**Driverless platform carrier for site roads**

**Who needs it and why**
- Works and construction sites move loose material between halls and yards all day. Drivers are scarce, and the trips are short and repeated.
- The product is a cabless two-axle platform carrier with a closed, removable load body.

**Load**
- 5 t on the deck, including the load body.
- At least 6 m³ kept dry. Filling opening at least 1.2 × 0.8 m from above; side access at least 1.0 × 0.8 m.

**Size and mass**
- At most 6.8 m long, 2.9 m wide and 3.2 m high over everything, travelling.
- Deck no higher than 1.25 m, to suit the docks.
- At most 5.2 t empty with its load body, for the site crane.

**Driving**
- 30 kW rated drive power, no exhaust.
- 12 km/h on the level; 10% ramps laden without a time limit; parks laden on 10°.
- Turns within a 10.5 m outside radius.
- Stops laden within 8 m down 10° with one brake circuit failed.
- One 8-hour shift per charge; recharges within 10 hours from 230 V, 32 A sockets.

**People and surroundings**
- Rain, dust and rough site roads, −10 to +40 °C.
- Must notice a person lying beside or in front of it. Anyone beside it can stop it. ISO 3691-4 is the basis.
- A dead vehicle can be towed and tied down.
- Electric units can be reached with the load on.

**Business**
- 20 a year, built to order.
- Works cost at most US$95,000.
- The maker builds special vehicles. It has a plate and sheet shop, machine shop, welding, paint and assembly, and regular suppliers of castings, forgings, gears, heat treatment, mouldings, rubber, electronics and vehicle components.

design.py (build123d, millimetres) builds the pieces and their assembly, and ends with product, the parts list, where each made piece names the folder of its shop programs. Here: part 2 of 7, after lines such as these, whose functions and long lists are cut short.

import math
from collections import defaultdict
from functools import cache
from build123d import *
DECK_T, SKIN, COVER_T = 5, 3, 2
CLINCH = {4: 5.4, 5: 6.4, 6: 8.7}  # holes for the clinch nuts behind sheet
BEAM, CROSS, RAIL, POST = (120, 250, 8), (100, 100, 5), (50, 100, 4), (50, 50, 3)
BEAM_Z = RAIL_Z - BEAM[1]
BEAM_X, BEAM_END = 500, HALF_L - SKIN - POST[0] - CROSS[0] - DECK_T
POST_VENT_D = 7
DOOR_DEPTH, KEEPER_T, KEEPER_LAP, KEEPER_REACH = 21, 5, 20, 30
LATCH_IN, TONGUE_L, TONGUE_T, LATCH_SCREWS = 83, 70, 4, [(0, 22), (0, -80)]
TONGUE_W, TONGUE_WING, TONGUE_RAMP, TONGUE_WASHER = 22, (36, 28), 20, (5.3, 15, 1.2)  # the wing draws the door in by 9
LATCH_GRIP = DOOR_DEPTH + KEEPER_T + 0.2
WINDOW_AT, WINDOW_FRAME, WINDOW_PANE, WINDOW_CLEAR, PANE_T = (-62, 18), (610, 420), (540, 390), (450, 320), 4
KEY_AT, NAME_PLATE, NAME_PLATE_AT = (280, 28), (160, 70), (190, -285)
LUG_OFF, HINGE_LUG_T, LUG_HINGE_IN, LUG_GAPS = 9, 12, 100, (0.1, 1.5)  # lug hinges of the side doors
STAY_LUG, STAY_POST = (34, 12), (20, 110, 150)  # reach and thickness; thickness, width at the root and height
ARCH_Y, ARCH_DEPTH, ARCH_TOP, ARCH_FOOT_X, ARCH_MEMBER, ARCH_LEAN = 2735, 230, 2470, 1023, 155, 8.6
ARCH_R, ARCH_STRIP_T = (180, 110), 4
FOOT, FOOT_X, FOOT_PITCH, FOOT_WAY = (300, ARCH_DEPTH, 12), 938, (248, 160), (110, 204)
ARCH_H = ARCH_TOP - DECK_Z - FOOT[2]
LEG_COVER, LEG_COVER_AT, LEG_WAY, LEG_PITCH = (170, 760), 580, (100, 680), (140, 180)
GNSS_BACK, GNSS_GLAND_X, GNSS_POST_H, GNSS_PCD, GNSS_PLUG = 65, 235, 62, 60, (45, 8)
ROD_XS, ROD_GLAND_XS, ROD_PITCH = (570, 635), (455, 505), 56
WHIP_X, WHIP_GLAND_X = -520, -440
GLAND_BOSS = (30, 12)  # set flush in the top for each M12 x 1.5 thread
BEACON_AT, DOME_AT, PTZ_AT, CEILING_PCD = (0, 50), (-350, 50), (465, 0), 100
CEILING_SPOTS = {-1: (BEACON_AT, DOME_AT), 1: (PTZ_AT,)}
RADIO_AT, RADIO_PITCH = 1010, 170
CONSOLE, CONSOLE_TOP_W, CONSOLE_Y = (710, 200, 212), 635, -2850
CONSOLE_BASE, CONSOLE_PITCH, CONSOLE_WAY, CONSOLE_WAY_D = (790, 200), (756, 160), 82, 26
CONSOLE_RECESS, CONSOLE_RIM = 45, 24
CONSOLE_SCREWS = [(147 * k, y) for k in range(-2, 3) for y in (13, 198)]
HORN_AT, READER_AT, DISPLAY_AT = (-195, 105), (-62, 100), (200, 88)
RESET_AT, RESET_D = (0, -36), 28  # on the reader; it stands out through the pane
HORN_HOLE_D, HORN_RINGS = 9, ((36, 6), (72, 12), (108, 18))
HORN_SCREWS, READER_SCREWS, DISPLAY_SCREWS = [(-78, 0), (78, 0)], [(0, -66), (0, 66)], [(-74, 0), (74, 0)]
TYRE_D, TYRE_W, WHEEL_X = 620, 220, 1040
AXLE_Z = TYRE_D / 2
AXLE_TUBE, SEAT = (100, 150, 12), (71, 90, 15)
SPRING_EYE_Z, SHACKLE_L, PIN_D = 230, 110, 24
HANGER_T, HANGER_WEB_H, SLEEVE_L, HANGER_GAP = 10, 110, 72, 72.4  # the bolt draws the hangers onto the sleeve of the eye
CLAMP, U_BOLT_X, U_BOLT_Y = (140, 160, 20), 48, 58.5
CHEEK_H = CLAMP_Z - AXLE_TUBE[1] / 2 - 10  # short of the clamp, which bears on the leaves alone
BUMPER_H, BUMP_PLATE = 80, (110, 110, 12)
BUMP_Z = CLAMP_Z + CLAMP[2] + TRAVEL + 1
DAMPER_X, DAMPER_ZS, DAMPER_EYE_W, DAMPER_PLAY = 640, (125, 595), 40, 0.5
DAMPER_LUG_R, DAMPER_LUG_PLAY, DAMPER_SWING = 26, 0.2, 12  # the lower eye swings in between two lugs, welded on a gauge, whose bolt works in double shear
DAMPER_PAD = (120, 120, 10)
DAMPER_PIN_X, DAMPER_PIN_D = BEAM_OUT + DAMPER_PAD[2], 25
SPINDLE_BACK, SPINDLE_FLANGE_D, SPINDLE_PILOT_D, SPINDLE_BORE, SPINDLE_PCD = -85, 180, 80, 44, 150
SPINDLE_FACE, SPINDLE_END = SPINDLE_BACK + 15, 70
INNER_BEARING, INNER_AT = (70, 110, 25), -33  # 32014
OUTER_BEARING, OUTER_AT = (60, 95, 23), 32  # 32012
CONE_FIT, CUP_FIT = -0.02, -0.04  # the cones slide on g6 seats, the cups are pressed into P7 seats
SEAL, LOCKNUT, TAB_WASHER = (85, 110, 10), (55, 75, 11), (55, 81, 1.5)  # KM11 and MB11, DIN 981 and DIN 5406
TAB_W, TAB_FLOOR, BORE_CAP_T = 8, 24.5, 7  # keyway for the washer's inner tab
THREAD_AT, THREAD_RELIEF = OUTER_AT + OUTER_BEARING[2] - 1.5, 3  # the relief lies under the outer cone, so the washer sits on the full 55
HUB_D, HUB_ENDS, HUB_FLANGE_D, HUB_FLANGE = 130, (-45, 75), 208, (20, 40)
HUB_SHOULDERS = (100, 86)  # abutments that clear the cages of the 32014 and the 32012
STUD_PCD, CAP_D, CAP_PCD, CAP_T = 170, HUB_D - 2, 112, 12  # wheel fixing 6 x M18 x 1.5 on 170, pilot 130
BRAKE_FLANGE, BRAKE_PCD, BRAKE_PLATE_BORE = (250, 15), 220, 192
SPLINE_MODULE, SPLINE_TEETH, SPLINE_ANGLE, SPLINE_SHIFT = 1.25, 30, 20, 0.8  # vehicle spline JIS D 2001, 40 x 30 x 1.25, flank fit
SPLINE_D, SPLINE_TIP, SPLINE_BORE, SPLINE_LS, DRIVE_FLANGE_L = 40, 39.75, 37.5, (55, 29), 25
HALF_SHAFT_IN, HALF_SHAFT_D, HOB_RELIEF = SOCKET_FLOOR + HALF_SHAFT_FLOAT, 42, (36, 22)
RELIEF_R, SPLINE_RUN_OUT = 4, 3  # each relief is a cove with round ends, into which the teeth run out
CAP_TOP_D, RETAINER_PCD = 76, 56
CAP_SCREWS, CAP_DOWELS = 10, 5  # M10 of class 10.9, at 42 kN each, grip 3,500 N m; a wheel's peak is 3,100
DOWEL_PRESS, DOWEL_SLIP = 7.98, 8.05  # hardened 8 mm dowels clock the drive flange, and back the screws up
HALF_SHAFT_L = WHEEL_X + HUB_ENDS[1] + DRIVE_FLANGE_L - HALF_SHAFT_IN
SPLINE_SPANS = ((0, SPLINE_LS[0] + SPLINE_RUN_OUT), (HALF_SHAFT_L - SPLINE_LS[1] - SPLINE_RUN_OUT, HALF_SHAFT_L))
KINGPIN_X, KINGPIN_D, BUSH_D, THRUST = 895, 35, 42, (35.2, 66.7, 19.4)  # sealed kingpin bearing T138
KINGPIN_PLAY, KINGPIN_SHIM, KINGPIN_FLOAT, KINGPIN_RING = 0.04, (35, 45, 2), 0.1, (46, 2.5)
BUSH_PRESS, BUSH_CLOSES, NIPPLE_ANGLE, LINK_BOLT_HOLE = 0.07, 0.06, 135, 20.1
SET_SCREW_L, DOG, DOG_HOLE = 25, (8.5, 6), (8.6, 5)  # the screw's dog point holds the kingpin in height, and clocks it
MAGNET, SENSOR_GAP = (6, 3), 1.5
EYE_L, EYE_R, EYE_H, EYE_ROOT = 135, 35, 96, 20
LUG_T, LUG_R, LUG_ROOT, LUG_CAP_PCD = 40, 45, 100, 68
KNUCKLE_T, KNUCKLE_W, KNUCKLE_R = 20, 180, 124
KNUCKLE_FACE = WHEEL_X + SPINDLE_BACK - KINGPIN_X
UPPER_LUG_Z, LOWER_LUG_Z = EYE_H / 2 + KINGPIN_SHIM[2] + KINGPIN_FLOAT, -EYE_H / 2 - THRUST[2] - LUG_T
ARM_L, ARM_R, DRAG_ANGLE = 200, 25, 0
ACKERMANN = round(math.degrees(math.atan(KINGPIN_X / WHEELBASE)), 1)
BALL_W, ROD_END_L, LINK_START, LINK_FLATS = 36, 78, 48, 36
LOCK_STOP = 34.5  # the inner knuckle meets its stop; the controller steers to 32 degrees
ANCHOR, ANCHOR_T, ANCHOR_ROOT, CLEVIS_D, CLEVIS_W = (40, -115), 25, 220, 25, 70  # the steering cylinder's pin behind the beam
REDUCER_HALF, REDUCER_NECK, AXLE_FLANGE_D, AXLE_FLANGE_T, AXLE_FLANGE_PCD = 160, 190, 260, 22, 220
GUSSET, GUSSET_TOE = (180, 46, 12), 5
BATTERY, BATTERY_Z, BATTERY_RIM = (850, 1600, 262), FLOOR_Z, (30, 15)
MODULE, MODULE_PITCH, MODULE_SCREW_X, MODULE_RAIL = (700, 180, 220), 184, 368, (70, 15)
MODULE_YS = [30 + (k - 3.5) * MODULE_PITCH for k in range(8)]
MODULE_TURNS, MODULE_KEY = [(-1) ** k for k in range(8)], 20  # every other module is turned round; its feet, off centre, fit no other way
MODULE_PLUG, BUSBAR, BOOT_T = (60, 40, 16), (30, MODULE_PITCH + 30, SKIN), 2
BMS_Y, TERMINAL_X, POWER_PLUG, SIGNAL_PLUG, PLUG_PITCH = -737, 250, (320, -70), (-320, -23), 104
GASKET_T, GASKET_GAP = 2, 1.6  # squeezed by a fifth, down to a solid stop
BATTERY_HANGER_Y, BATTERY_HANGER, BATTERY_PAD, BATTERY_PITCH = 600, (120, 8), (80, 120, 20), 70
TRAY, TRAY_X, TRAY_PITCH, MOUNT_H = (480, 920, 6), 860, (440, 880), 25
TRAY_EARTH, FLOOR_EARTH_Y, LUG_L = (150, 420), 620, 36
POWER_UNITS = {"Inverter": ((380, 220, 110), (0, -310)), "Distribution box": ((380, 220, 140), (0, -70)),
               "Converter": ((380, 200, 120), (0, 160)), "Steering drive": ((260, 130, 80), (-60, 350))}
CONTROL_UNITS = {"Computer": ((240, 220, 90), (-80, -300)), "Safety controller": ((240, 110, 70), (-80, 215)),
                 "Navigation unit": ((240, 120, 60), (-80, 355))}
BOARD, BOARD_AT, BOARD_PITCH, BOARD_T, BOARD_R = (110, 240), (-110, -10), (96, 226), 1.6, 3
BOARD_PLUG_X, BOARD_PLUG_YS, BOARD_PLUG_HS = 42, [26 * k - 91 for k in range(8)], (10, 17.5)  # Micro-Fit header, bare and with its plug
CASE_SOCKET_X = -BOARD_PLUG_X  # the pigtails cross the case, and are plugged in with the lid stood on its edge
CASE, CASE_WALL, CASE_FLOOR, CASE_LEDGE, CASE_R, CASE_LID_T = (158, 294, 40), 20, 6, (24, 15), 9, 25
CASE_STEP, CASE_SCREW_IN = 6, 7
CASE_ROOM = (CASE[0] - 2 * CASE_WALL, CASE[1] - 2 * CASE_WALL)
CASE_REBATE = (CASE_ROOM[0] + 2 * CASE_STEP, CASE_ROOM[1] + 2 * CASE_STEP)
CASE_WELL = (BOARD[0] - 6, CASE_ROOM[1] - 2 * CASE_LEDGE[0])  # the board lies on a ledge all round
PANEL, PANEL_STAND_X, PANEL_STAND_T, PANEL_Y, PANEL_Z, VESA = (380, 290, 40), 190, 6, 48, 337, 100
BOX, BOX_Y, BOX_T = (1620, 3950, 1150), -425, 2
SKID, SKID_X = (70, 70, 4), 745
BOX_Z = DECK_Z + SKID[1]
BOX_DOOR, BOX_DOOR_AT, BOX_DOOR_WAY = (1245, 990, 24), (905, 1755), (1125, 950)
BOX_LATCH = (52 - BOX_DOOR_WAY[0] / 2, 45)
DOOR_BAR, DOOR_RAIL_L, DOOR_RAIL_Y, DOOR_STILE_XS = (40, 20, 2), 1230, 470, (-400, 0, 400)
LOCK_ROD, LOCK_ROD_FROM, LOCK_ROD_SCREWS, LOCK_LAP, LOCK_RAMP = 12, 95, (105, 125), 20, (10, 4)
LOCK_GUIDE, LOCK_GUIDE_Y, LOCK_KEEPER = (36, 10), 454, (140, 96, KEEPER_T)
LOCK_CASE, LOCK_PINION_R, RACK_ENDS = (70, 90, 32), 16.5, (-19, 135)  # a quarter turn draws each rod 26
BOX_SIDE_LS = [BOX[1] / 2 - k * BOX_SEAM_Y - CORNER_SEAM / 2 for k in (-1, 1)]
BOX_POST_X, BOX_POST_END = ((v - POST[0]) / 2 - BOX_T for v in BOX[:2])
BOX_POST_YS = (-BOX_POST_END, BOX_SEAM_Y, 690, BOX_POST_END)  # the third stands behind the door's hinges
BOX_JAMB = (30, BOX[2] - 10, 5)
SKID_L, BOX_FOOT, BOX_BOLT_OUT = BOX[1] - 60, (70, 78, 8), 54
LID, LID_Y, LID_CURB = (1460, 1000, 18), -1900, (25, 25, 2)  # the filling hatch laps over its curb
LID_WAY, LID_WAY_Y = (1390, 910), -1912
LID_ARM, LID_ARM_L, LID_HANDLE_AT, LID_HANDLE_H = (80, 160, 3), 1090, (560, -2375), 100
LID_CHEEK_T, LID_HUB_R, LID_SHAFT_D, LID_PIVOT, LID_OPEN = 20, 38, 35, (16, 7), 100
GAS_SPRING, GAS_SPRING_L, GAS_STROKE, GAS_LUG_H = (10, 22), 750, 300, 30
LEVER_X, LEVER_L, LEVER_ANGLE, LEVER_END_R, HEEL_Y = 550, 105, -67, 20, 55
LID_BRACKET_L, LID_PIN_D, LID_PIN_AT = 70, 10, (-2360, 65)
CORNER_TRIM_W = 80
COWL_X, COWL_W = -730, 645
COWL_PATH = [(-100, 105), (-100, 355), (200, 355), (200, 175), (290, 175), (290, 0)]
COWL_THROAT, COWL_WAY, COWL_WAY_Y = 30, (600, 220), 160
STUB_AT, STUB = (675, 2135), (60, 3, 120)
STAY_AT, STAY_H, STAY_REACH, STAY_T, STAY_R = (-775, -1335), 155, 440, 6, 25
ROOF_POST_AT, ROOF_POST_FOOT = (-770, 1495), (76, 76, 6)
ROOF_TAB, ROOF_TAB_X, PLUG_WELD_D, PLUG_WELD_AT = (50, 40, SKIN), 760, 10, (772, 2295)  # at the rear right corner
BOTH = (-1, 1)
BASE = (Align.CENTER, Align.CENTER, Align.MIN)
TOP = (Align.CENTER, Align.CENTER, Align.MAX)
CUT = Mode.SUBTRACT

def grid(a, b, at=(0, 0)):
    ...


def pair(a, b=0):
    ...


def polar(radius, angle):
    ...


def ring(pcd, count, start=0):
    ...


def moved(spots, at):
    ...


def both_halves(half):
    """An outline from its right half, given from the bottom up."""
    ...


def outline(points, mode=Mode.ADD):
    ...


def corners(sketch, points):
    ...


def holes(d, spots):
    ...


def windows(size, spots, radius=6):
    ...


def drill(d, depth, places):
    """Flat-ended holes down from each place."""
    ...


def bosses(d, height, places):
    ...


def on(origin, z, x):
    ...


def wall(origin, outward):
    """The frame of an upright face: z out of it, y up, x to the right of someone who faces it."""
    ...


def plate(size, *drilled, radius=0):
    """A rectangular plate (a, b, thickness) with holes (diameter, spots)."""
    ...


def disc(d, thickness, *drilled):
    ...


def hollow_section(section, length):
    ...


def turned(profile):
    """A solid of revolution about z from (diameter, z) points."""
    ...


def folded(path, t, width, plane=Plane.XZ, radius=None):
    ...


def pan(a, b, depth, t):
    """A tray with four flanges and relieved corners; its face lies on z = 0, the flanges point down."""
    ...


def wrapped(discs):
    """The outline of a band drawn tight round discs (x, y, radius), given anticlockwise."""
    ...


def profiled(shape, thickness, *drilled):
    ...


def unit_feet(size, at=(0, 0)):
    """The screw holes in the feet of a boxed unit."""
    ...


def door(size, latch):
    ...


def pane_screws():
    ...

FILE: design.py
def make_window_frame():
    with BuildPart() as frame:
        with BuildSketch():
            RectangleRounded(*WINDOW_FRAME, 8)
            windows(WINDOW_CLEAR, [(0, 0)], 15)
            holes(CLINCH[5], pane_screws())
        extrude(amount=SKIN)
    return frame.part


def make_window_pane():
    return plate((*WINDOW_PANE, PANE_T), (6.5, pane_screws()), radius=10)


def make_name_plate():
    return plate((*NAME_PLATE, COVER_T), radius=4)


def hinge_lug(hole):
    """Its foot lies toward -y."""
    return profiled(wrapped([(1 - LUG_OFF, -LUG_OFF, 0), (LUG_OFF - 1, -LUG_OFF, 0), (0, 0, LUG_OFF - 1)]), HINGE_LUG_T, (hole, [(0, 0)]))


def make_post_lug():
    return hinge_lug(6)


def make_door_lug():
    return hinge_lug(8.2)


def make_latch_tongue():
    """The wing on its leading edge rides onto the keeper."""
    half, (wing_l, wing_w) = TONGUE_W / 2, TONGUE_WING
    knee = half + 2
    with BuildPart() as tongue:
        with BuildSketch():
            add(wrapped([(0, 0, half), (TONGUE_L, -half, 0), (TONGUE_L, half, 0)]))
            Rectangle(8.2, 8.2, mode=CUT)
        extrude(amount=TONGUE_T)
        add(folded([(0, 0), (knee, 0), *moved([polar(wing_w, TONGUE_RAMP)], (knee, 0))], TONGUE_T, wing_l, Plane.YZ.offset(TONGUE_L - wing_l / 2)))
    return tongue.part


def stay_lug(reach):
    """Its foot lies toward -y."""
    return profiled(wrapped([(-0.7 * reach, -reach, 0), (0.7 * reach, -reach, 0), (0, 0, 9)]), STAY_LUG[1], (6, [(0, 0)]))


def make_stay_lug():
    return stay_lug(STAY_LUG[0])


def make_stay_post():
    """A tapered bracket; the stay is pinned to its tip."""
    t, root, height = STAY_POST
    with BuildPart() as post:
        with BuildSketch(Plane.XZ):
            outline([(-t / 2, 0), (t / 2, 0), (root - t / 2, t / 2 - height), (root - t / 2, -height), (-t / 2, -height)])
        extrude(amount=t / 2, both=True)
        drill(6, 16, [(0, 0, 0)])
    return post.part


# ================================================================ arches
def arch_path(inset, start=0):
    """One face of the arch, from the right foot over the top; inset 0 is the outside."""
    foot, lean, top = ARCH_FOOT_X - inset / math.cos(math.radians(ARCH_LEAN)), math.tan(math.radians(ARCH_LEAN)), ARCH_H - inset
    return both_halves([(foot - start * lean, start), (foot - top * lean, top)])


def on_leg(inset, s, up):
    """A frame on the outer (inset 0) or inner face of a leg, so far up along it."""
    along, out = polar(1, 90 + ARCH_LEAN), polar(-1 if inset else 1, ARCH_LEAN)
    normal, rise = Vector(s * out[0], out[1]), Vector(s * along[0], along[1])
    return on(Vector(s * arch_path(inset)[0][0], 0) + rise * up, normal, rise.cross(normal))


def on_top(x, out=0):
    return on((x, ARCH_H, out), (0, 1, 0), (1, 0, 0))


def on_ceiling(x, out):
    return on((x, ARCH_H - ARCH_MEMBER, out), (0, -1, 0), (1, 0, 0))


def spots_on(base, spots, z=0):
    return [base * Pos(x, y, z) for x, y in spots]


def make_arch_face():
    outer, inner = arch_path(0), arch_path(ARCH_MEMBER)
    with BuildPart() as face:
        with BuildSketch() as sketch:
            outline([*outer, *reversed(inner)])
            fillet(corners(sketch, outer[1:3]), ARCH_R[0])
            fillet(corners(sketch, inner[1:3]), ARCH_R[1])
        extrude(amount=SKIN)
    return face.part


def gland_xs(e):
    return [GNSS_GLAND_X, *((*ROD_GLAND_XS, WHIP_GLAND_X) if e < 0 else ())]


def boss_xs(e):
    return [*gland_xs(e), *([WHIP_X] if e < 0 else [])]


def make_gland_boss():
    return disc(*GLAND_BOSS, (12, [(0, 0)]))


def outer_fixings(e):
    """Where the M6 screws of antenna post, rod antennas and radio meet the outside of an arch."""
    seats = [(on_top(x), pair(0, ROD_PITCH)) for x in ROD_XS] if e < 0 else [(on_leg(0, 1, RADIO_AT), pair(0, RADIO_PITCH))]
    return [p for seat, spots in ((on_top(0, -e * GNSS_BACK), ring(GNSS_PCD, 3, 90)), *seats) for p in spots_on(seat, spots)]


def outer_strip(e):
    t = ARCH_STRIP_T
    with BuildPart() as strip:
        add(folded(arch_path(0, start=0.6), t, ARCH_DEPTH - 2 * SKIN, Plane.XY, ARCH_R[0] - t))
        drill(CLINCH[6], t, outer_fixings(e))
        drill(GLAND_BOSS[0] + 0.2, t, [on_top(x) for x in boss_xs(e)])
        if e > 0:
            drill(14, t, [on_leg(0, 1, RADIO_AT)])
    return strip.part


def make_rear_outer_strip():
    return outer_strip(-1)


def make_front_outer_strip():
    return outer_strip(1)


def leg_screws():
    return [(i * LEG_PITCH[0] / 2, k * LEG_PITCH[1]) for i in BOTH for k in range(-2, 3)]


def inner_strip(fittings):
    t = ARCH_STRIP_T
    with BuildPart() as strip:
        add(folded(arch_path(ARCH_MEMBER)[::-1], t, ARCH_DEPTH - 2 * SKIN, Plane.XY, ARCH_R[1]))
        for s in BOTH:
            seat = on_leg(ARCH_MEMBER, s, LEG_COVER_AT)
            drill(CLINCH[6], t, spots_on(seat, leg_screws()))
            with BuildSketch(Plane(seat)):
                RectangleRounded(*LEG_WAY, 15)
            extrude(amount=-t, mode=CUT)
        for at in fittings:
            drill(CLINCH[5], t, spots_on(on_ceiling(*at), ring(CEILING_PCD, 3)))
            drill(20, t, [on_ceiling(*at)])
    return strip.part


def make_rear_inner_strip():
    return inner_strip(CEILING_SPOTS[-1])


def make_front_inner_strip():
    return inner_strip(CEILING_SPOTS[1])


def make_arch_foot():
    with BuildPart() as foot:
        with BuildSketch():
            RectangleRounded(*FOOT[:2], 6)
            holes(17.5, grid(*FOOT_PITCH))
            windows(FOOT_WAY, [(0, 0)], 15)
        extrude(amount=FOOT[2])
    return foot.part


def make_leg_cover():
    return plate((*LEG_COVER, COVER_T), (6.6, leg_screws()), radius=6)


def make_antenna_post():
    h = GNSS_POST_H  # the stud is 5/8-11 UNC, as on survey antennas
    with BuildPart() as post:
        add(turned([(0, 0), (78, 0), (78, 7), (76, 8), (34, 8), (34, h - 1), (32, h), (12, h), (12, h + 5), (15.875, h + 5), (15.875, h + 16), (11.875, h + 18), (0, h + 18)]))
        drill(6.6, 8, [(*p, 8) for p in ring(GNSS_PCD, 3, 90)])
    return post.part


# ================================================================ console
def console_outline(inset):
    lean = (CONSOLE[0] - CONSOLE_TOP_W) / 2 / CONSOLE[2]
    half = CONSOLE[0] / 2 - inset * math.hypot(1, lean)
    return both_halves([(half, 0), (half - (CONSOLE[2] - inset) * lean, CONSOLE[2] - inset)])


def make_console_base():
    return plate((*CONSOLE_BASE, SKIN), (5.5, grid(*CONSOLE_PITCH)), (CONSOLE_WAY_D, [(0, CONSOLE_WAY)]), radius=5)


def make_console_hood():
    path = [(x, y or 0.4) for x, y in console_outline(0)]
    return folded(path, COVER_T, CONSOLE[1], Plane.XY)


def console_wall(*drilled, window=False):
    shape = console_outline(COVER_T + 0.1)
    with BuildPart() as sheet:
        with BuildSketch() as sketch:
            outline(shape)
            fillet(corners(sketch, shape[1:3]), 3)
            for d, spots in drilled:
                holes(d, spots)
            if window:
                outline([(x, y or CONSOLE_RIM) for x, y in console_outline(CONSOLE_RIM)], CUT)
        extrude(amount=SKIN)
    return sheet.part


def make_console_back():
    return console_wall()


def make_console_front():
    return console_wall((CLINCH[5], CONSOLE_SCREWS), window=True)


def console_fixings():
    return [*moved(HORN_SCREWS, HORN_AT), *moved(READER_SCREWS, READER_AT), *moved(DISPLAY_SCREWS, DISPLAY_AT)]


def make_console_panel():
    return console_wall((CLINCH[4], console_fixings()), (20, [HORN_AT, READER_AT, DISPLAY_AT]))


def make_console_pane():
    shape = [(x, y or 3) for x, y in console_outline(3)]
    with BuildPart() as pane:
        with BuildSketch() as sketch:
            outline(shape)
            fillet(sketch.vertices(), 8)
            holes(6.5, CONSOLE_SCREWS)
            holes(RESET_D + 2, moved([RESET_AT], READER_AT))
            holes(HORN_HOLE_D, moved([p for pcd, count in HORN_RINGS for p in ring(pcd, count)], HORN_AT))
        extrude(amount=PANE_T)
    return pane.part


# ================================================================ payload box
BOX_INSIDE = (BOX[0] - 2 * BOX_T, BOX[1] - 2 * BOX_T, BOX[2] - SKIN - BOX_T)


def make_box_skid():
    return hollow_section(SKID, SKID_L)


def make_box_foot():
    return plate(BOX_FOOT, (17.5, [(0, BOX_BOLT_OUT - BOX_FOOT[1] / 2)]))


def make_box_bearer():
    return hollow_section(SKID, 2 * SKID_X - SKID[0])


def make_box_floor():
    return plate((*BOX[:2], SKIN), (10, [(s * BOX_POST_X, y) for s in BOTH for y in BOX_POST_YS]))


def make_box_post():
    return hollow_section(POST, BOX_INSIDE[2])


def make_box_side():
    return plate((BOX_SIDE_LS[1], BOX_INSIDE[2], BOX_T))


def make_box_rear_side():
    return plate((BOX_SIDE_LS[0], BOX_INSIDE[2], BOX_T))


def make_box_door_side():
    middle = (BOX_Y + (BOX[1] - BOX_SIDE_LS[1]) / 2 - BOX_DOOR_AT[0], BOX_DOOR_AT[1] - BOX_Z - SKIN - BOX_INSIDE[2] / 2)
    with BuildPart() as side:
        with BuildSketch():
            Rectangle(BOX_SIDE_LS[1], BOX_INSIDE[2])
            windows(BOX_DOOR_WAY, [middle], 10)
        extrude(amount=BOX_T)
    return side.part


def make_box_jamb():
    return plate(BOX_JAMB)


def make_box_sill():
    return plate((BOX_DOOR[0], BOX_JAMB[0], BOX_JAMB[2]))


def make_corner_trim():
    return plate((CORNER_TRIM_W, BOX_INSIDE[2], SKIN))


def make_box_end():
    return plate((BOX_INSIDE[0], BOX_INSIDE[2], BOX_T))


def make_box_stub_end():
    drilled = [(d, [(x, z - BOX_Z - SKIN - BOX_INSIDE[2] / 2)]) for d, (x, z) in ((STUB[0] - 2 * STUB[1], STUB_AT), (PLUG_WELD_D, PLUG_WELD_AT))]
    return plate((BOX_INSIDE[0], BOX_INSIDE[2], BOX_T), *drilled)


def make_box_roof():
    with BuildPart() as roof:
        with BuildSketch():
            Rectangle(*BOX[:2])
            windows(COWL_WAY, [(COWL_X + COWL_W / 2, COWL_WAY_Y - BOX_Y)], 15)
            windows(LID_WAY, [(0, LID_WAY_Y - BOX_Y)])
        extrude(amount=BOX_T)
    return roof.part


def make_roof_bow():
    return hollow_section(POST, BOX_INSIDE[0] - 2)


def make_box_door():
    return door(BOX_DOOR, BOX_LATCH)


def make_door_rail():
    return hollow_section(DOOR_BAR, DOOR_RAIL_L)


def make_door_stile():
    with BuildPart() as stile:
        add(hollow_section(DOOR_BAR, 2 * DOOR_RAIL_Y - DOOR_BAR[0]))
        drill(POST_VENT_D, DOOR_BAR[2], [wall((0, DOOR_BAR[1] / 2, 20), (0, 1, 0))])
    return stile.part


RACK_X, LOCK_DEPTH = LOCK_PINION_R + LOCK_ROD / 2, LATCH_GRIP + KEEPER_T  # from the latch's spindle, and from the door's face


def lock_rod(k):
    """k 1: the upper one. It lies along x from the latch's spindle, with its ramp toward -y."""
    tip, (ramp_l, ramp_h) = BOX_DOOR_WAY[1] / 2 + LOCK_LAP - k * BOX_LATCH[1], LOCK_RAMP
    with BuildPart() as rod:
        with BuildSketch():
            outline([(LOCK_ROD_FROM, 0), (tip - ramp_l, 0), (tip, ramp_h), (tip, LOCK_ROD), (LOCK_ROD_FROM, LOCK_ROD)])
        extrude(amount=LOCK_ROD / 2, both=True)
        drill(6.6, LOCK_ROD, rod_screws(LOCK_ROD))
    return rod.part


def rod_screws(y):
    return [wall((x, y, 0), (0, 1, 0)) for x in LOCK_ROD_SCREWS]


def make_upper_lock_rod():
    return lock_rod(1)


def make_lower_lock_rod():
    return lock_rod(-1)


def make_rod_guide():
    """Drawn from the middle of the rod; its foot lies toward -y."""
    half, foot = LOCK_GUIDE[0] / 2, BOX_T + DOOR_BAR[1] - LOCK_DEPTH - LOCK_ROD / 2
    with BuildPart() as guide:
        with BuildSketch():
            add(wrapped([(-half, foot, 0), (half, foot, 0), (half - 6, half - 6, 6), (6 - half, half - 6, 6)]))
            Rectangle(LOCK_ROD + 0.6, LOCK_ROD + 0.6, mode=CUT)
        extrude(amount=LOCK_GUIDE[1])
    return guide.part


def make_rod_keeper():
    return plate(LOCK_KEEPER)


def make_long_curb():
    return hollow_section(LID_CURB, LID_WAY[0] + 2 * LID_CURB[0])


def make_short_curb():
    return hollow_section(LID_CURB, LID_WAY[1])


LID_TOP, LID_PIVOT_Z = LID_CURB[1] + BOX_T, STAY_H - STAY_R  # heights over the roof
LID_ARM_BACK, LID_ARM_Z = LID_Y - LID[1] / 2 + SKIN, LID_TOP + LID_ARM[1] / 2
LID_SHAFT_L = 2 * (0.5 - STAY_AT[0] - LID_PIVOT[1])


def make_box_lid():
    return pan(*LID, BOX_T)


def make_lid_arm():
    with BuildPart() as arm:
        add(hollow_section(LID_ARM, LID_ARM_L))
        for d, depth, (y, z) in ((LID_SHAFT_D + 0.3, LID_ARM[0], (STAY_AT[1], LID_PIVOT_Z)), (LID_PIN_D + 0.5, LID_ARM[2], LID_PIN_AT)):
            drill(d, depth, [wall((LID_ARM[0] / 2, z - LID_ARM_Z, y - LID_ARM_BACK), (1, 0, 0))])
    return arm.part


def make_arm_cap():
    return plate((LID_ARM[0] - SKIN, LID_ARM[1] - SKIN, SKIN), radius=5)


def make_lid_cheek():
    """The lid's far side hangs on it; drawn from the pivot, x forward."""
    foot = LID_TOP - LID[2] - LID_PIVOT_Z
    return profiled(wrapped([(0, 0, LID_HUB_R), (-240, foot, 0), (-70, foot, 0)]), LID_CHEEK_T, (LID_SHAFT_D + 0.3, [(0, 0)]))


def make_lid_lever():
    """Drawn from the pivot, x forward."""
    tip, heel = polar(LEVER_L, LEVER_ANGLE), Vector(HEEL_Y, LEVER_END_R - LID_PIVOT_Z).rotate(Axis.Z, LID_OPEN)
    return profiled(wrapped([(0, 0, LID_HUB_R), (*tip, LEVER_END_R), (heel.X, heel.Y, LEVER_END_R)]), LID_CHEEK_T, (LID_SHAFT_D + 0.3, [(0, 0)]), (6, [tip]))


def make_lid_shaft():
    with BuildPart() as shaft:
        Cylinder(LID_SHAFT_D / 2, LID_SHAFT_L, align=BASE)
        drill(12, 30, [Pos(0, 0, LID_SHAFT_L), Rot(180, 0, 0)])
    return shaft.part


def make_lid_handle():
    return disc(LID_SHAFT_D, LID_HANDLE_H)


def make_roof_lug():
    return stay_lug(GAS_LUG_H)


def make_cowl():
    return folded(COWL_PATH[::-1], BOX_T, COWL_W - 2 * BOX_T, Plane.XY)


def make_cowl_side():
    with BuildPart() as side:
        with BuildSketch():
            outline([*COWL_PATH, (COWL_THROAT, 0), (COWL_THROAT, COWL_PATH[0][1])])
        extrude(amount=BOX_T)
    return side.part


def make_cowl_throat():
    return plate((COWL_W - 2 * BOX_T, COWL_PATH[0][1], BOX_T))


def make_pipe_stub():
    return disc(STUB[0], STUB[2], (STUB[0] - 2 * STUB[1], [(0, 0)]))


def make_lid_stay():
    """The hatch turns in it: an upright post braced by a long strut, cut as one."""
    r = STAY_R
    with BuildPart() as stay:
        with BuildSketch():
            outline([(-r, 0), (r, 0), (r, STAY_H - 75), (STAY_REACH - 170, 0), (STAY_REACH, 0), (r, STAY_H - 35), (r, LID_PIVOT_Z), (-r, LID_PIVOT_Z)])
            with Locations((0, LID_PIVOT_Z)):
                Circle(r)
            holes(LID_PIVOT[0] + 0.3, [(0, LID_PIVOT_Z)])
        extrude(amount=STAY_T)
    return stay.part


def make_lid_bracket():
    with BuildPart() as bracket:
        add(hollow_section(RAIL, LID_BRACKET_L))
        drill(LID_PIN_D + 0.2, RAIL[0], [wall((RAIL[0] / 2, LID_PIN_AT[1] - RAIL[1] / 2, LID_BRACKET_L / 2), (1, 0, 0))])
    return bracket.part


def make_roof_post():
    return hollow_section(POST, 100 - ROOF_POST_FOOT[2])


def make_roof_tab():
    return plate(ROOF_TAB, radius=5)


def make_post_foot():
    return plate(ROOF_POST_FOOT, radius=6)


# ================================================================ suspension
EYE_DROP = BEAM_Z - AXLE_Z - SPRING_EYE_Z
BUMP_POST_L = BEAM_Z - AXLE_Z - BUMP_Z - BUMPER_H - BUMP_PLATE[2]


def make_spring_hanger():
    return profiled(wrapped([(0, 0, 45), (120, EYE_DROP, 0), (-120, EYE_DROP, 0)]), HANGER_T, (PIN_D + 0.5, [(0, 0)]))


def make_hanger_web():
    return plate((HANGER_GAP, HANGER_WEB_H, HANGER_T))


def make_shackle_hanger():
    return profiled(wrapped([(0, 0, 50), (85, EYE_DROP - SHACKLE_L, 0), (-85, EYE_DROP - SHACKLE_L, 0)]), HANGER_T, (60.3, [(0, 0)]))


def make_shackle_boss():
    half, bore = SLEEVE_L / 2 - 3, 43.91  # the 44 mm bush is pressed in
    return turned([(46, -half), (58, -half), (60, 1 - half), (60, half - 1), (58, half), (46, half), (bore, half - 1), (bore, 1 - half)])


def make_shackle_plate():
    return profiled(wrapped([(0, 0, 36), (0, SHACKLE_L, 36)]), HANGER_T, (PIN_D + 0.5, [(0, 0), (0, SHACKLE_L)]))


def make_bump_post():
    return hollow_section(CROSS, BUMP_POST_L)


def make_bump_plate():
    return plate(BUMP_PLATE, (12, [(0, 0)]), radius=12)


def make_spring_seat():
    return plate(SEAT, (16.5, [(0, 0)]))


def make_spring_cheek():
    return plate((SEAT[1] - 10, CHEEK_H, HANGER_T))


def make_spring_clamp():
    return plate(CLAMP, (17.5, grid(2 * U_BOLT_X, 2 * U_BOLT_Y)), (21, [(0, 0)]), radius=15)


def make_damper_lug():
    foot = AXLE_TUBE[1] / 2 - DAMPER_ZS[0]
    return profiled(wrapped([(-DAMPER_LUG_R, foot, 0), (DAMPER_LUG_R, foot, 0), (0, 0, DAMPER_LUG_R)]), HANGER_T, (20.5, [(0, 0)]))


def make_damper_pad():
    return plate(DAMPER_PAD, radius=20)


DAMPER_COLLAR = DAMPER_X - DAMPER_EYE_W / 2 - DAMPER_PIN_X
DAMPER_SHOULDER = DAMPER_COLLAR + DAMPER_EYE_W + DAMPER_PLAY


def make_damper_pin():
    a, b, d = DAMPER_COLLAR, DAMPER_SHOULDER, DAMPER_PIN_D - 0.05
    return turned([(0, 0), (40, 0), (40, a - 1), (38, a), (d, a), (d, b - 0.5), (d - 1, b), (13, b), (13, b + 3), (16, b + 3), (16, b + 24.5), (13, b + 26), (0, b + 26)])


# ================================================================ wheel ends
def make_spindle():
    back, face, inner_end, outer_end = SPINDLE_BACK, SPINDLE_FACE, INNER_AT + INNER_BEARING[2], THREAD_AT - THREAD_RELIEF
    pilot, flange, thread = SPINDLE_PILOT_D - 0.05, SPINDLE_FLANGE_D, LOCKNUT[0]
    inner, outer = INNER_BEARING[0] + CONE_FIT, OUTER_BEARING[0] + CONE_FIT
    with BuildPart() as spindle:
        add(turned([(SPINDLE_BORE, back - 8), (pilot - 2, back - 8), (pilot, back - 7), (pilot, back), (flange - 2, back), (flange, back + 1), (flange, face - 1), (flange - 2, face),
                    (100, face), (100, face + 5), (SEAL[0], face + 5), (SEAL[0], INNER_AT - 1), (SEAL[0] - 2, INNER_AT), (inner, INNER_AT), (inner, inner_end - 1),
                    (inner - 2, inner_end), (outer, inner_end), (outer, outer_end - 1), (outer - 2, outer_end), (thread - 3, outer_end), (thread - 3, THREAD_AT),
                    (thread, THREAD_AT), (thread, SPINDLE_END - 1.5), (thread - 3, SPINDLE_END), (SPINDLE_BORE, SPINDLE_END)]))
        drill(17.5, face - back, [(*p, face) for p in spindle_holes()])
        with BuildSketch(Plane(wall((0, TAB_FLOOR, SPINDLE_END), (0, 1, 0)))):
            SlotCenterToCenter(2 * (SPINDLE_END - THREAD_AT), TAB_W, rotation=90)
        extrude(amount=TAB_W, mode=CUT)
    return spindle.part


def spindle_holes():
    return grid(*(2 * v for v in polar(SPINDLE_PCD / 2, 30)))


def cap_screws():
    return ring(CAP_PCD, CAP_SCREWS)


def cap_dowels():
    return ring(CAP_PCD, CAP_DOWELS, -180 / CAP_SCREWS)

def make_hub():
    (a, b), (f0, f1), pilot = HUB_ENDS, HUB_FLANGE, HUB_D - 0.1
    inner, outer, shoulder = INNER_BEARING[1] + CUP_FIT, OUTER_BEARING[1] + CUP_FIT, INNER_AT + INNER_BEARING[2]
    with BuildPart() as hub:
        add(turned([(inner + 2, a), (HUB_D - 2, a), (HUB_D, a + 1), (HUB_D, f0 - 6), (HUB_D + 12, f0), (HUB_FLANGE_D - 2, f0), (HUB_FLANGE_D, f0 + 1), (HUB_FLANGE_D, f1 - 1), (HUB_FLANGE_D - 2, f1),
                    (pilot, f1), (pilot, b - 1), (pilot - 2, b), (outer + 2, b), (outer, b - 1), (outer, OUTER_AT), (HUB_SHOULDERS[1], OUTER_AT), (HUB_SHOULDERS[1], OUTER_AT - 10),
                    (HUB_SHOULDERS[0], shoulder + 10), (HUB_SHOULDERS[0], shoulder), (inner, shoulder), (inner, a + 1)]))
        drill(18, f1 - f0, [(*p, f1) for p in ring(STUD_PCD, 6)])
        drill(10, 23, [(*p, b) for p in cap_screws()])
        drill(DOWEL_PRESS, 14, [(*p, b) for p in cap_dowels()])
    return hub.part


def cap_profile(bore):
    spigot, top = OUTER_BEARING[1] - 0.1, DRIVE_FLANGE_L
    return [(bore, -4), (spigot - 1, -4), (spigot, -3.5), (spigot, 0), (CAP_D - 2, 0), (CAP_D, 1), (CAP_D, CAP_T - 1), (CAP_D - 2, CAP_T), (92, CAP_T), (CAP_TOP_D, top), (bore, top)]


def make_hub_cap():
    with BuildPart() as cap:
        add(turned(cap_profile(0)))
        drill(11, CAP_T, [(*p, CAP_T) for p in cap_screws()])
    return cap.part


def spline_outline(socket=False):
    """The half-shaft's involute spline, or the socket that takes it with a little play."""
    pitch, angle = SPLINE_MODULE * SPLINE_TEETH / 2, math.radians(SPLINE_ANGLE)
    hobbed = pitch + (SPLINE_SHIFT - 1.25) * SPLINE_MODULE  # flanks and tips are the standard's, the root lies deeper
    root, tip, play = (SPLINE_BORE / 2, SPLINE_D / 2, 0.04) if socket else (hobbed, SPLINE_TIP / 2 + 0.02, 0)
    involute = lambda a: math.tan(a) - a
    tooth = (math.pi / 2 + 2 * SPLINE_SHIFT * math.tan(angle)) / SPLINE_TEETH + involute(angle)
    half = lambda r: math.degrees(tooth + play / r - involute(math.acos(pitch * math.cos(angle) / r)))
    flank = [root + (tip - root) * k / 3 for k in range(4)]
    return [polar(r, 360 * k / SPLINE_TEETH + side * half(r)) for k in range(SPLINE_TEETH) for side, radii in ((-1, flank), (1, flank[::-1])) for r in radii]


def make_drive_flange():
    with BuildPart() as flange:
        add(make_hub_cap())
        with BuildSketch(Plane.XY.offset(-4)):
            outline(spline_outline(socket=True))
        extrude(amount=DRIVE_FLANGE_L + 4, mode=CUT)
        drill(DOWEL_SLIP, CAP_T, [(*p, CAP_T) for p in cap_dowels()])
        drill(6, 12, [(*p, DRIVE_FLANGE_L) for p in ring(RETAINER_PCD, 3)])
    return flange.part


def half_shaft_blank():
    d, tip, (neck, width) = HALF_SHAFT_D, SPLINE_TIP, HOB_RELIEF
    a, b = SPLINE_LS[0] + width / 2, HALF_SHAFT_L - SPLINE_LS[1] - width / 2
    with BuildPart() as blank:
        add(turned([(0, 0), (tip - 2, 0), (tip, 1), (tip, a), (d, a), (d, b), (tip, b), (tip, HALF_SHAFT_L - 1), (tip - 2, HALF_SHAFT_L), (0, HALF_SHAFT_L)]))
        with BuildSketch(Plane.XZ):
            with Locations(*[(neck / 2 + RELIEF_R, z) for z in (a, b)]):
                SlotOverall(width, 2 * RELIEF_R, rotation=90)
        revolve(axis=Axis.Z, mode=CUT)
    return blank.part


def make_half_shaft():
    with BuildPart() as shaft:
        add(half_shaft_blank())
        for start, end in SPLINE_SPANS:
            with BuildSketch(Plane.XY.offset(start)):
                Circle(HALF_SHAFT_D)
                outline(spline_outline(), CUT)
            extrude(amount=end - start, mode=CUT)
        drill(10, 22, [(0, 0, HALF_SHAFT_L)])
    return shaft.part


def make_shaft_washer():
    """Screwed to both the half-shaft and the drive flange, it holds the shaft both ways."""
    return disc(CAP_TOP_D - 2, DECK_T, (11, [(0, 0)]), (6.6, ring(RETAINER_PCD, 3)))


# ================================================================ rear axle
AXLE_TUBE_X = REDUCER_HALF + AXLE_FLANGE_T
AXLE_TUBE_L = WHEEL_X + SPINDLE_BACK - AXLE_FLANGE_T - AXLE_TUBE_X


def make_axle_tube():
    return hollow_section(AXLE_TUBE, AXLE_TUBE_L)


def flange_holes():
    return ring(AXLE_FLANGE_PCD, 12, 15)


def make_inner_flange(thickness=AXLE_FLANGE_T):
    return disc(AXLE_FLANGE_D, thickness, (SPINDLE_PILOT_D, [(0, 0)]), (17.5, flange_holes()))


def make_outer_flange(thickness=AXLE_FLANGE_T):
    return disc(SPINDLE_FLANGE_D + 10, thickness, (SPINDLE_PILOT_D, [(0, 0)]), (16, spindle_holes()))


def brake_screws():
    return ring(BRAKE_PCD, 8, 22.5)


def make_brake_flange():
    w, h, t = AXLE_TUBE
    with BuildPart() as flange:
        with BuildSketch():
            Circle(BRAKE_FLANGE[0] / 2)
            windows((w + 0.4, h + 0.4), [(0, 0)], 2 * t)
            holes(12, brake_screws())
        extrude(amount=BRAKE_FLANGE[1])
    return flange.part


def make_axle_gusset():
    """From the corner between flange and tube; it runs out at a flat angle."""
    length, height, t = GUSSET
    with BuildPart() as gusset:
        with BuildSketch():
            outline([(0, 0), (length, 0), (length, GUSSET_TOE), (t, height), (0, height)])
        extrude(amount=t)
    return gusset.part


# ================================================================ front axle and steering
def arm_eye(angle):
    """The pin of a steering arm, from the kingpin; x outward."""
    return polar(ARM_L, 270 - angle)


TRACK_PIN = (KINGPIN_X + arm_eye(ACKERMANN)[0], arm_eye(ACKERMANN)[1])
DRAG_PIN = (KINGPIN_X + arm_eye(DRAG_ANGLE)[0], arm_eye(DRAG_ANGLE)[1])
TRACK_Z, DRAG_Z = LOWER_LUG_Z + LUG_T + BALL_W / 2, UPPER_LUG_Z - BALL_W / 2
TRACK_ROD_L = 2 * (TRACK_PIN[0] - LINK_START)
CYLINDER_L = math.dist(DRAG_PIN, ANCHOR)
CYLINDER_ROD_END = round(CYLINDER_L) - LINK_START
KINGPIN_ENDS = (LOWER_LUG_Z + 1, UPPER_LUG_Z + LUG_T - SENSOR_GAP - MAGNET[1])


def cylinder_travel(turn):
    """How far the cylinder has run out when the right knuckle is turned so far to the left."""
    return round(math.dist(*moved([arm_eye(DRAG_ANGLE - turn)], (KINGPIN_X, 0)), ANCHOR) - CYLINDER_L, 1)


def outer_turn(inner):
    """What the track rod gives the outer knuckle."""
    x, y = arm_eye(ACKERMANN + inner)
    reach, rod = math.hypot(2 * KINGPIN_X + x, y), 2 * TRACK_PIN[0]
    return math.degrees(math.asin(-y / reach) + math.acos((reach**2 + ARM_L**2 - rod**2) / (2 * reach * ARM_L))) + ACKERMANN - 90


STEER_RANGE = (cylinder_travel(-LOCK_STOP), cylinder_travel(outer_turn(LOCK_STOP)))  # from the right lock stop to the left one


def make_axle_beam():
    return hollow_section(AXLE_TUBE, 2 * (KINGPIN_X - EYE_L))


def axle_eye_blank():
    """The horn at its back is the lock stop for the knuckle plate."""
    half, face = AXLE_TUBE[0] / 2, polar(KNUCKLE_FACE - KNUCKLE_T, -LOCK_STOP)
    stop = moved([polar(along, -90 - LOCK_STOP) for along in (55, 85)], face)
    with BuildSketch() as shape:
        add(wrapped([(-EYE_L, -half, 0), (0, 0, EYE_R), (-EYE_L, half, 0)]))
        outline([(0, -25), *stop, (-70, -40)])
    return profiled(shape.sketch, AXLE_TUBE[1], (KINGPIN_D, [(0, 0)]))


def make_axle_eye():
    """Its root closes the beam; the rest is milled down to go between the knuckle's lugs."""
    half, step_h = AXLE_TUBE[0] / 2, (AXLE_TUBE[1] - EYE_H) / 2
    with BuildPart() as eye:
        add(axle_eye_blank())
        with Locations(*[(0, 0, z) for z in (0, step_h + EYE_H)]):
            Box(2 * (EYE_L - EYE_ROOT), 2 * EYE_L, step_h, align=BASE, mode=CUT)
        drill(12, half, [wall((0, half, AXLE_TUBE[1] / 2), (0, 1, 0))])
    return eye.part


def make_knuckle_plate(thickness=KNUCKLE_T):
    """Flat at the top and round at the bottom, where it lies inside the rim."""
    with BuildPart() as knuckle:
        with BuildSketch():
            Circle(KNUCKLE_R)
            with Locations((0, UPPER_LUG_Z + LUG_T + 10)):
                Rectangle(KNUCKLE_W, 2 * KNUCKLE_R, align=(Align.CENTER, Align.MAX), mode=Mode.INTERSECT)
            holes(SPINDLE_PILOT_D, [(0, 0)])
            holes(16, spindle_holes())
        extrude(amount=thickness)
    return knuckle.part


def radial(radius, z):
    """A frame on a kingpin lug or bush that points toward its grease nipple."""
    return wall((*polar(radius, NIPPLE_ANGLE), z), (*polar(1, NIPPLE_ANGLE), 0))


def lug_blank(arm_angle=None, thickness=LUG_T):
    root, eyes = KNUCKLE_FACE - KNUCKLE_T, [] if arm_angle is None else [arm_eye(arm_angle)]
    shape = wrapped([(root, -LUG_ROOT / 2, 0), (root, LUG_ROOT / 2, 0), (0, 0, LUG_R), *[(*p, ARM_R) for p in eyes]])
    return profiled(shape, thickness, (BUSH_D, [(0, 0)]), (6, pair(0, LUG_CAP_PCD)), *[(LINK_BOLT_HOLE, [p]) for p in eyes])


def knuckle_lug(arm_angle=None):
    with BuildPart() as lug:
        add(lug_blank(arm_angle))
        drill(8, LUG_R, [radial(LUG_R, LUG_T / 2)])
    return lug.part


def make_knuckle_lug():
    return knuckle_lug()


def make_track_arm():
    return knuckle_lug(ACKERMANN)


def make_drag_arm():
    return knuckle_lug(DRAG_ANGLE)


def make_kingpin_bush():
    """The bore closes to the kingpin's size as it is pressed in; grease comes round the groove and through the hole."""
    d, bore, middle = BUSH_D + BUSH_PRESS, KINGPIN_D + BUSH_CLOSES, LUG_T / 2
    with BuildPart() as bush:
        add(turned([(bore + 1, 0), (d - 1, 0), (d, 1), (d, middle - 3), (BUSH_D - 1.5, middle - 3), (BUSH_D - 1.5, middle + 3), (d, middle + 3), (d, LUG_T - 1), (d - 1, LUG_T),
                    (bore + 1, LUG_T), (bore, LUG_T - 0.5), (bore, 0.5)]))
        drill(4, BUSH_D / 2, [radial(BUSH_D / 2, middle)])
    return bush.part


def make_kingpin():
    d, (a, b) = KINGPIN_D - KINGPIN_PLAY, KINGPIN_ENDS
    with BuildPart() as pin:
        add(turned([(0, a), (d - 2, a), (d, a + 1), (d, b - 1), (d - 2, b), (0, b)]))
        drill(*DOG_HOLE, [wall((0, d / 2, 0), (0, 1, 0))])
    return pin.part


def make_kingpin_cap():
    return profiled(wrapped([(0, -LUG_CAP_PCD / 2, 10), (0, 0, 28), (0, LUG_CAP_PCD / 2, 10), (0, 0, 28)]), SKIN, (6.6, pair(0, LUG_CAP_PCD)))


def make_track_rod():
    """Hexagon bar, which a spanner turns to set the toe. Its thread at z = 0 is left-handed."""
    with BuildPart() as bar:
        with BuildSketch():
            RegularPolygon(LINK_FLATS / 2, 6, major_radius=False)
        extrude(amount=TRACK_ROD_L)
        drill(20, ROD_END_L - LINK_START + 10, [Pos(0, 0, TRACK_ROD_L), Rot(180, 0, 0)])
    return bar.part


def make_cylinder_anchor():
    foot = -AXLE_TUBE[0] / 2 - ANCHOR[1]
    with BuildPart() as anchor:
        with BuildSketch():
            add(wrapped([(0, 0, 30), (30, foot, 0), (30 - ANCHOR_ROOT, foot, 0)]))
            holes(CLEVIS_D, [(0, 0)])
        extrude(amount=ANCHOR_T)
    return anchor.part


# ================================================================ battery case and equipment trays
def make_battery_tray():
    half = BATTERY[0] / 2
    return folded([(-half, BATTERY[2]), (-half, 0), (half, 0), (half, BATTERY[2])], SKIN, BATTERY[1])


def make_battery_end():
    shape = both_halves([(BATTERY[0] / 2 - SKIN, SKIN), (BATTERY[0] / 2 - SKIN, BATTERY[2])])
    with BuildPart() as end:
        with BuildSketch() as sketch:
            outline(shape)
            fillet(corners(sketch, [shape[0], shape[-1]]), SKIN)
        extrude(amount=SKIN)
    return end.part


def lid_screws():
    a, b = BATTERY[0] - BATTERY_RIM[0], BATTERY[1] - BATTERY_RIM[0]
    return [*[(i * a / 2, k * b / 12) for i in BOTH for k in range(-6, 7)], *[(k * a / 6, j * b / 2) for j in BOTH for k in range(-2, 3)]]


def sealing_frame(thickness, *drilled):
    with BuildPart() as frame:
        with BuildSketch():
            Rectangle(*BATTERY[:2])
            windows([v - 2 * BATTERY_RIM[0] for v in BATTERY[:2]], [(0, 0)], 3)
            for d, spots in drilled:
                holes(d, spots)
        extrude(amount=thickness)
    return frame.part


def make_battery_rim():
    """Its holes are blind, so that none leads into the case."""
    with BuildPart() as rim:
        add(sealing_frame(BATTERY_RIM[1]))
        drill(6, 11, [(*p, BATTERY_RIM[1]) for p in lid_screws()])
    return rim.part


def make_battery_gasket():
    """A washer in each hole stops the lid."""
    return sealing_frame(GASKET_T, (12.5, lid_screws()))


def make_battery_lid():
    with BuildPart() as lid:
        with BuildSketch():
            RectangleRounded(BATTERY[0] - 4, BATTERY[1] - 4, 5)
            holes(7, lid_screws())
            windows((41, 81), [POWER_PLUG], 3)
            holes(5.5, moved(pair(0, PLUG_PITCH), POWER_PLUG))
            holes(16.5, [SIGNAL_PLUG])
            holes(22.5, [(0, BMS_Y)])
        extrude(amount=SKIN)
    return lid.part


def make_module_rail():
    return plate((MODULE_RAIL[0], BATTERY[1] - 20, MODULE_RAIL[1]), (8, [(0, y + turn * MODULE_KEY) for y, turn in zip(MODULE_YS, MODULE_TURNS)]), (6, [(0, BMS_Y)]))


def make_busbar():
    return plate(BUSBAR, (9, pair(0, MODULE_PITCH)), radius=8)


BATTERY_HANGER_Z = BEAM_Z - BATTERY_PAD[2]


def make_battery_hanger():
    """Drawn from the top of its upright's inner face."""
    reach = BEAM_X - BATTERY[0] / 2
    with BuildPart() as hanger:
        add(folded([(reach + BATTERY_PAD[0] / 2, 0), (0, 0), (0, BATTERY_Z + 80 - BATTERY_HANGER_Z)], BATTERY_HANGER[1], BATTERY_HANGER[0], radius=12))
        drill(13.5, BATTERY_HANGER[1], moved(pair(0, BATTERY_PITCH), (reach, 0)))
    return hanger.part


def make_battery_pad():
    return plate(BATTERY_PAD, (12, pair(0, BATTERY_PITCH)), radius=5)


def tray_spot(s, at):
    return s * at[0], at[1]


def make_power_tray():
    return plate(TRAY, (9, grid(*TRAY_PITCH)), (6, [TRAY_EARTH, *[p for size, at in POWER_UNITS.values() for p in unit_feet(size, at)]]), radius=10)


BOARD_SPOT = tray_spot(-1, BOARD_AT)
CASE_SCREWS = [(i * (CASE[0] / 2 - CASE_SCREW_IN), k * (CASE[1] / 2 - CASE_SCREW_IN) / 3) for i in BOTH for k in (-3, -1, 1, 3)]
STAND_SPOT, STAND_SCREWS = (-PANEL_STAND_X, PANEL_Y), moved(pair(0, 120), (40, 0))


def make_control_tray():
    fixings = [*[p for size, at in CONTROL_UNITS.values() for p in unit_feet(size, tray_spot(-1, at))],
               *moved(CASE_SCREWS, BOARD_SPOT), *moved(STAND_SCREWS, STAND_SPOT), tray_spot(-1, TRAY_EARTH)]
    return plate(TRAY, (9, grid(*TRAY_PITCH)), (6, fixings), radius=10)


def make_controller_board():
    return plate((*BOARD, BOARD_T), (3.2, grid(*BOARD_PITCH)), radius=BOARD_R)


def make_board_case():
    with BuildPart() as case:
        add(plate(CASE, (6.6, CASE_SCREWS), radius=6))
        for size, radius, floor in ((CASE_REBATE, CASE_R + CASE_STEP, CASE[2] - GASKET_GAP), (CASE_ROOM, CASE_R, CASE_LEDGE[1]), (CASE_WELL, CASE_R, CASE_FLOOR)):
            with BuildSketch(Plane.XY.offset(floor)):
                RectangleRounded(*size, radius)
            extrude(amount=CASE[2], mode=CUT)
        drill(3, 8, [(*p, CASE_LEDGE[1]) for p in grid(*BOARD_PITCH)])
    return case.part


def make_case_gasket():
    with BuildPart() as gasket:
        with BuildSketch():
            RectangleRounded(CASE_REBATE[0] - 1, CASE_REBATE[1] - 1, CASE_R + CASE_STEP)
            windows(CASE_ROOM, [(0, 0)], CASE_R)
        extrude(amount=GASKET_T)
    return gasket.part


def make_case_lid():
    """Hollow, for the plugs and their pigtails."""
    with BuildPart() as lid:
        add(plate((*CASE[:2], CASE_LID_T), (6.6, CASE_SCREWS), (16, [(CASE_SOCKET_X, y) for y in BOARD_PLUG_YS]), radius=6))
        with BuildSketch():
            RectangleRounded(*CASE_ROOM, CASE_R)
        extrude(amount=CASE_LID_T - CASE_FLOOR, mode=CUT)
    return lid.part


def make_panel_stand():
    t = PANEL_STAND_T
    with BuildPart() as stand:
        add(folded([(0, PANEL_Z + 75), (0, 0), (65, 0)], t, 170))
        drill(6.6, t, [(*p, t) for p in STAND_SCREWS])
        back = wall((t, 0, PANEL_Z), (1, 0, 0))
        drill(4.5, t, spots_on(back, grid(VESA, VESA)))  # VESA 100
        drill(24, t, [back])
    return stand.part


# ================================================================ standard parts
ACROSS_FLATS = {5: 8, 6: 10, 8: 13, 12: 18, 16: 24, 18: 27, 20: 30, 24: 36}


def hexagon(across, height, bore=0):
    with BuildPart() as part:
        with BuildSketch():
            RegularPolygon(across / 2, 6, major_radius=False)
            if bore:
                holes(bore, [(0, 0)])
        extrude(amount=height)
    return part.part


def screw_with(head, d, length, socket=None):
    with BuildPart() as screw:
        add(head)
        Cylinder(d / 2, length, align=TOP)
        if socket:
            with BuildSketch(Plane.XY.offset(head.bounding_box().max.Z)):
                RegularPolygon(socket[0] / 2, 6, major_radius=False)
            extrude(amount=-socket[1], mode=CUT)
    return screw.part


def make_button_screw(d, length):
    across, high, key = {4: (7.6, 2.2, 2.5), 5: (9.5, 2.75, 3), 6: (10.5, 3.3, 4)}[d]
    head = turned([(0, 0), (across, 0), (across, 0.15 * high), (0.9 * across, 0.4 * high), (1.2 * key, high), (0, high)])
    return screw_with(head, d, length, (key, 0.6 * high))


def make_cap_screw(d, length):
    across, key = {3: (5.5, 2.5), 6: (10, 5), 8: (13, 6), 10: (16, 8), 12: (18, 10), 16: (24, 14)}[d]
    return screw_with(turned([(0, 0), (across, 0), (across, d), (0, d)]), d, length, (key, 0.55 * d))


def make_hex_bolt(d, length):
    return screw_with(hexagon(ACROSS_FLATS[d], {12: 7.5, 16: 10, 20: 12.5, 24: 15}[d]), d, length)


def make_nut(d, height):
    return hexagon(ACROSS_FLATS[d], height, d)


def make_locknut(d):
    steel, whole, collar = {5: (4.7, 6.2, 7.5), 6: (5.2, 7, 8.7), 8: (6.8, 9.2, 12.2), 12: (10.8, 14.4, 16.9), 16: (14.8, 19.1, 21), 20: (18, 22.8, 28), 24: (21.5, 27.1, 31)}[d]
    with BuildPart() as nut:
        add(make_nut(d, steel))
        add(turned([(d, steel), (collar, steel), (collar, whole), (d, whole)]))
    return nut.part


def make_clinch_nut(d):
    across, high = {4: (7.9, 2), 5: (8.7, 2), 6: (11, 4)}[d]
    return turned([(d, -0.9), (CLINCH[d], -0.9), (CLINCH[d], 0), (across, 0), (across, high), (d, high)])


def make_dowel():
    return turned([(0, 0), (6.4, 0), (8, 0.8), (8, 23.2), (6.4, 24), (0, 24)])


def make_grease_nipple():
    with BuildPart() as nipple:
        add(hexagon(9, 3))
        add(turned([(0, -5.5), (8, -5.5), (8, 0), (5, 0), (5, 6), (6.5, 7.5), (4.5, 9.5), (0, 9.5)]))
    return nipple.part


def make_cable_lug(hole, barrel):
    """A crimped ring terminal; its cable leaves along +y."""
    with BuildPart() as lug:
        add(profiled(wrapped([(0, 0, hole), (0, LUG_L - 16, barrel / 2 - 1)]), SKIN, (hole + 0.5, [(0, 0)])))
        bosses(barrel, 18, [wall((0, LUG_L - 18, barrel / 2 + 0.5), (0, 1, 0))])
    return lug.part
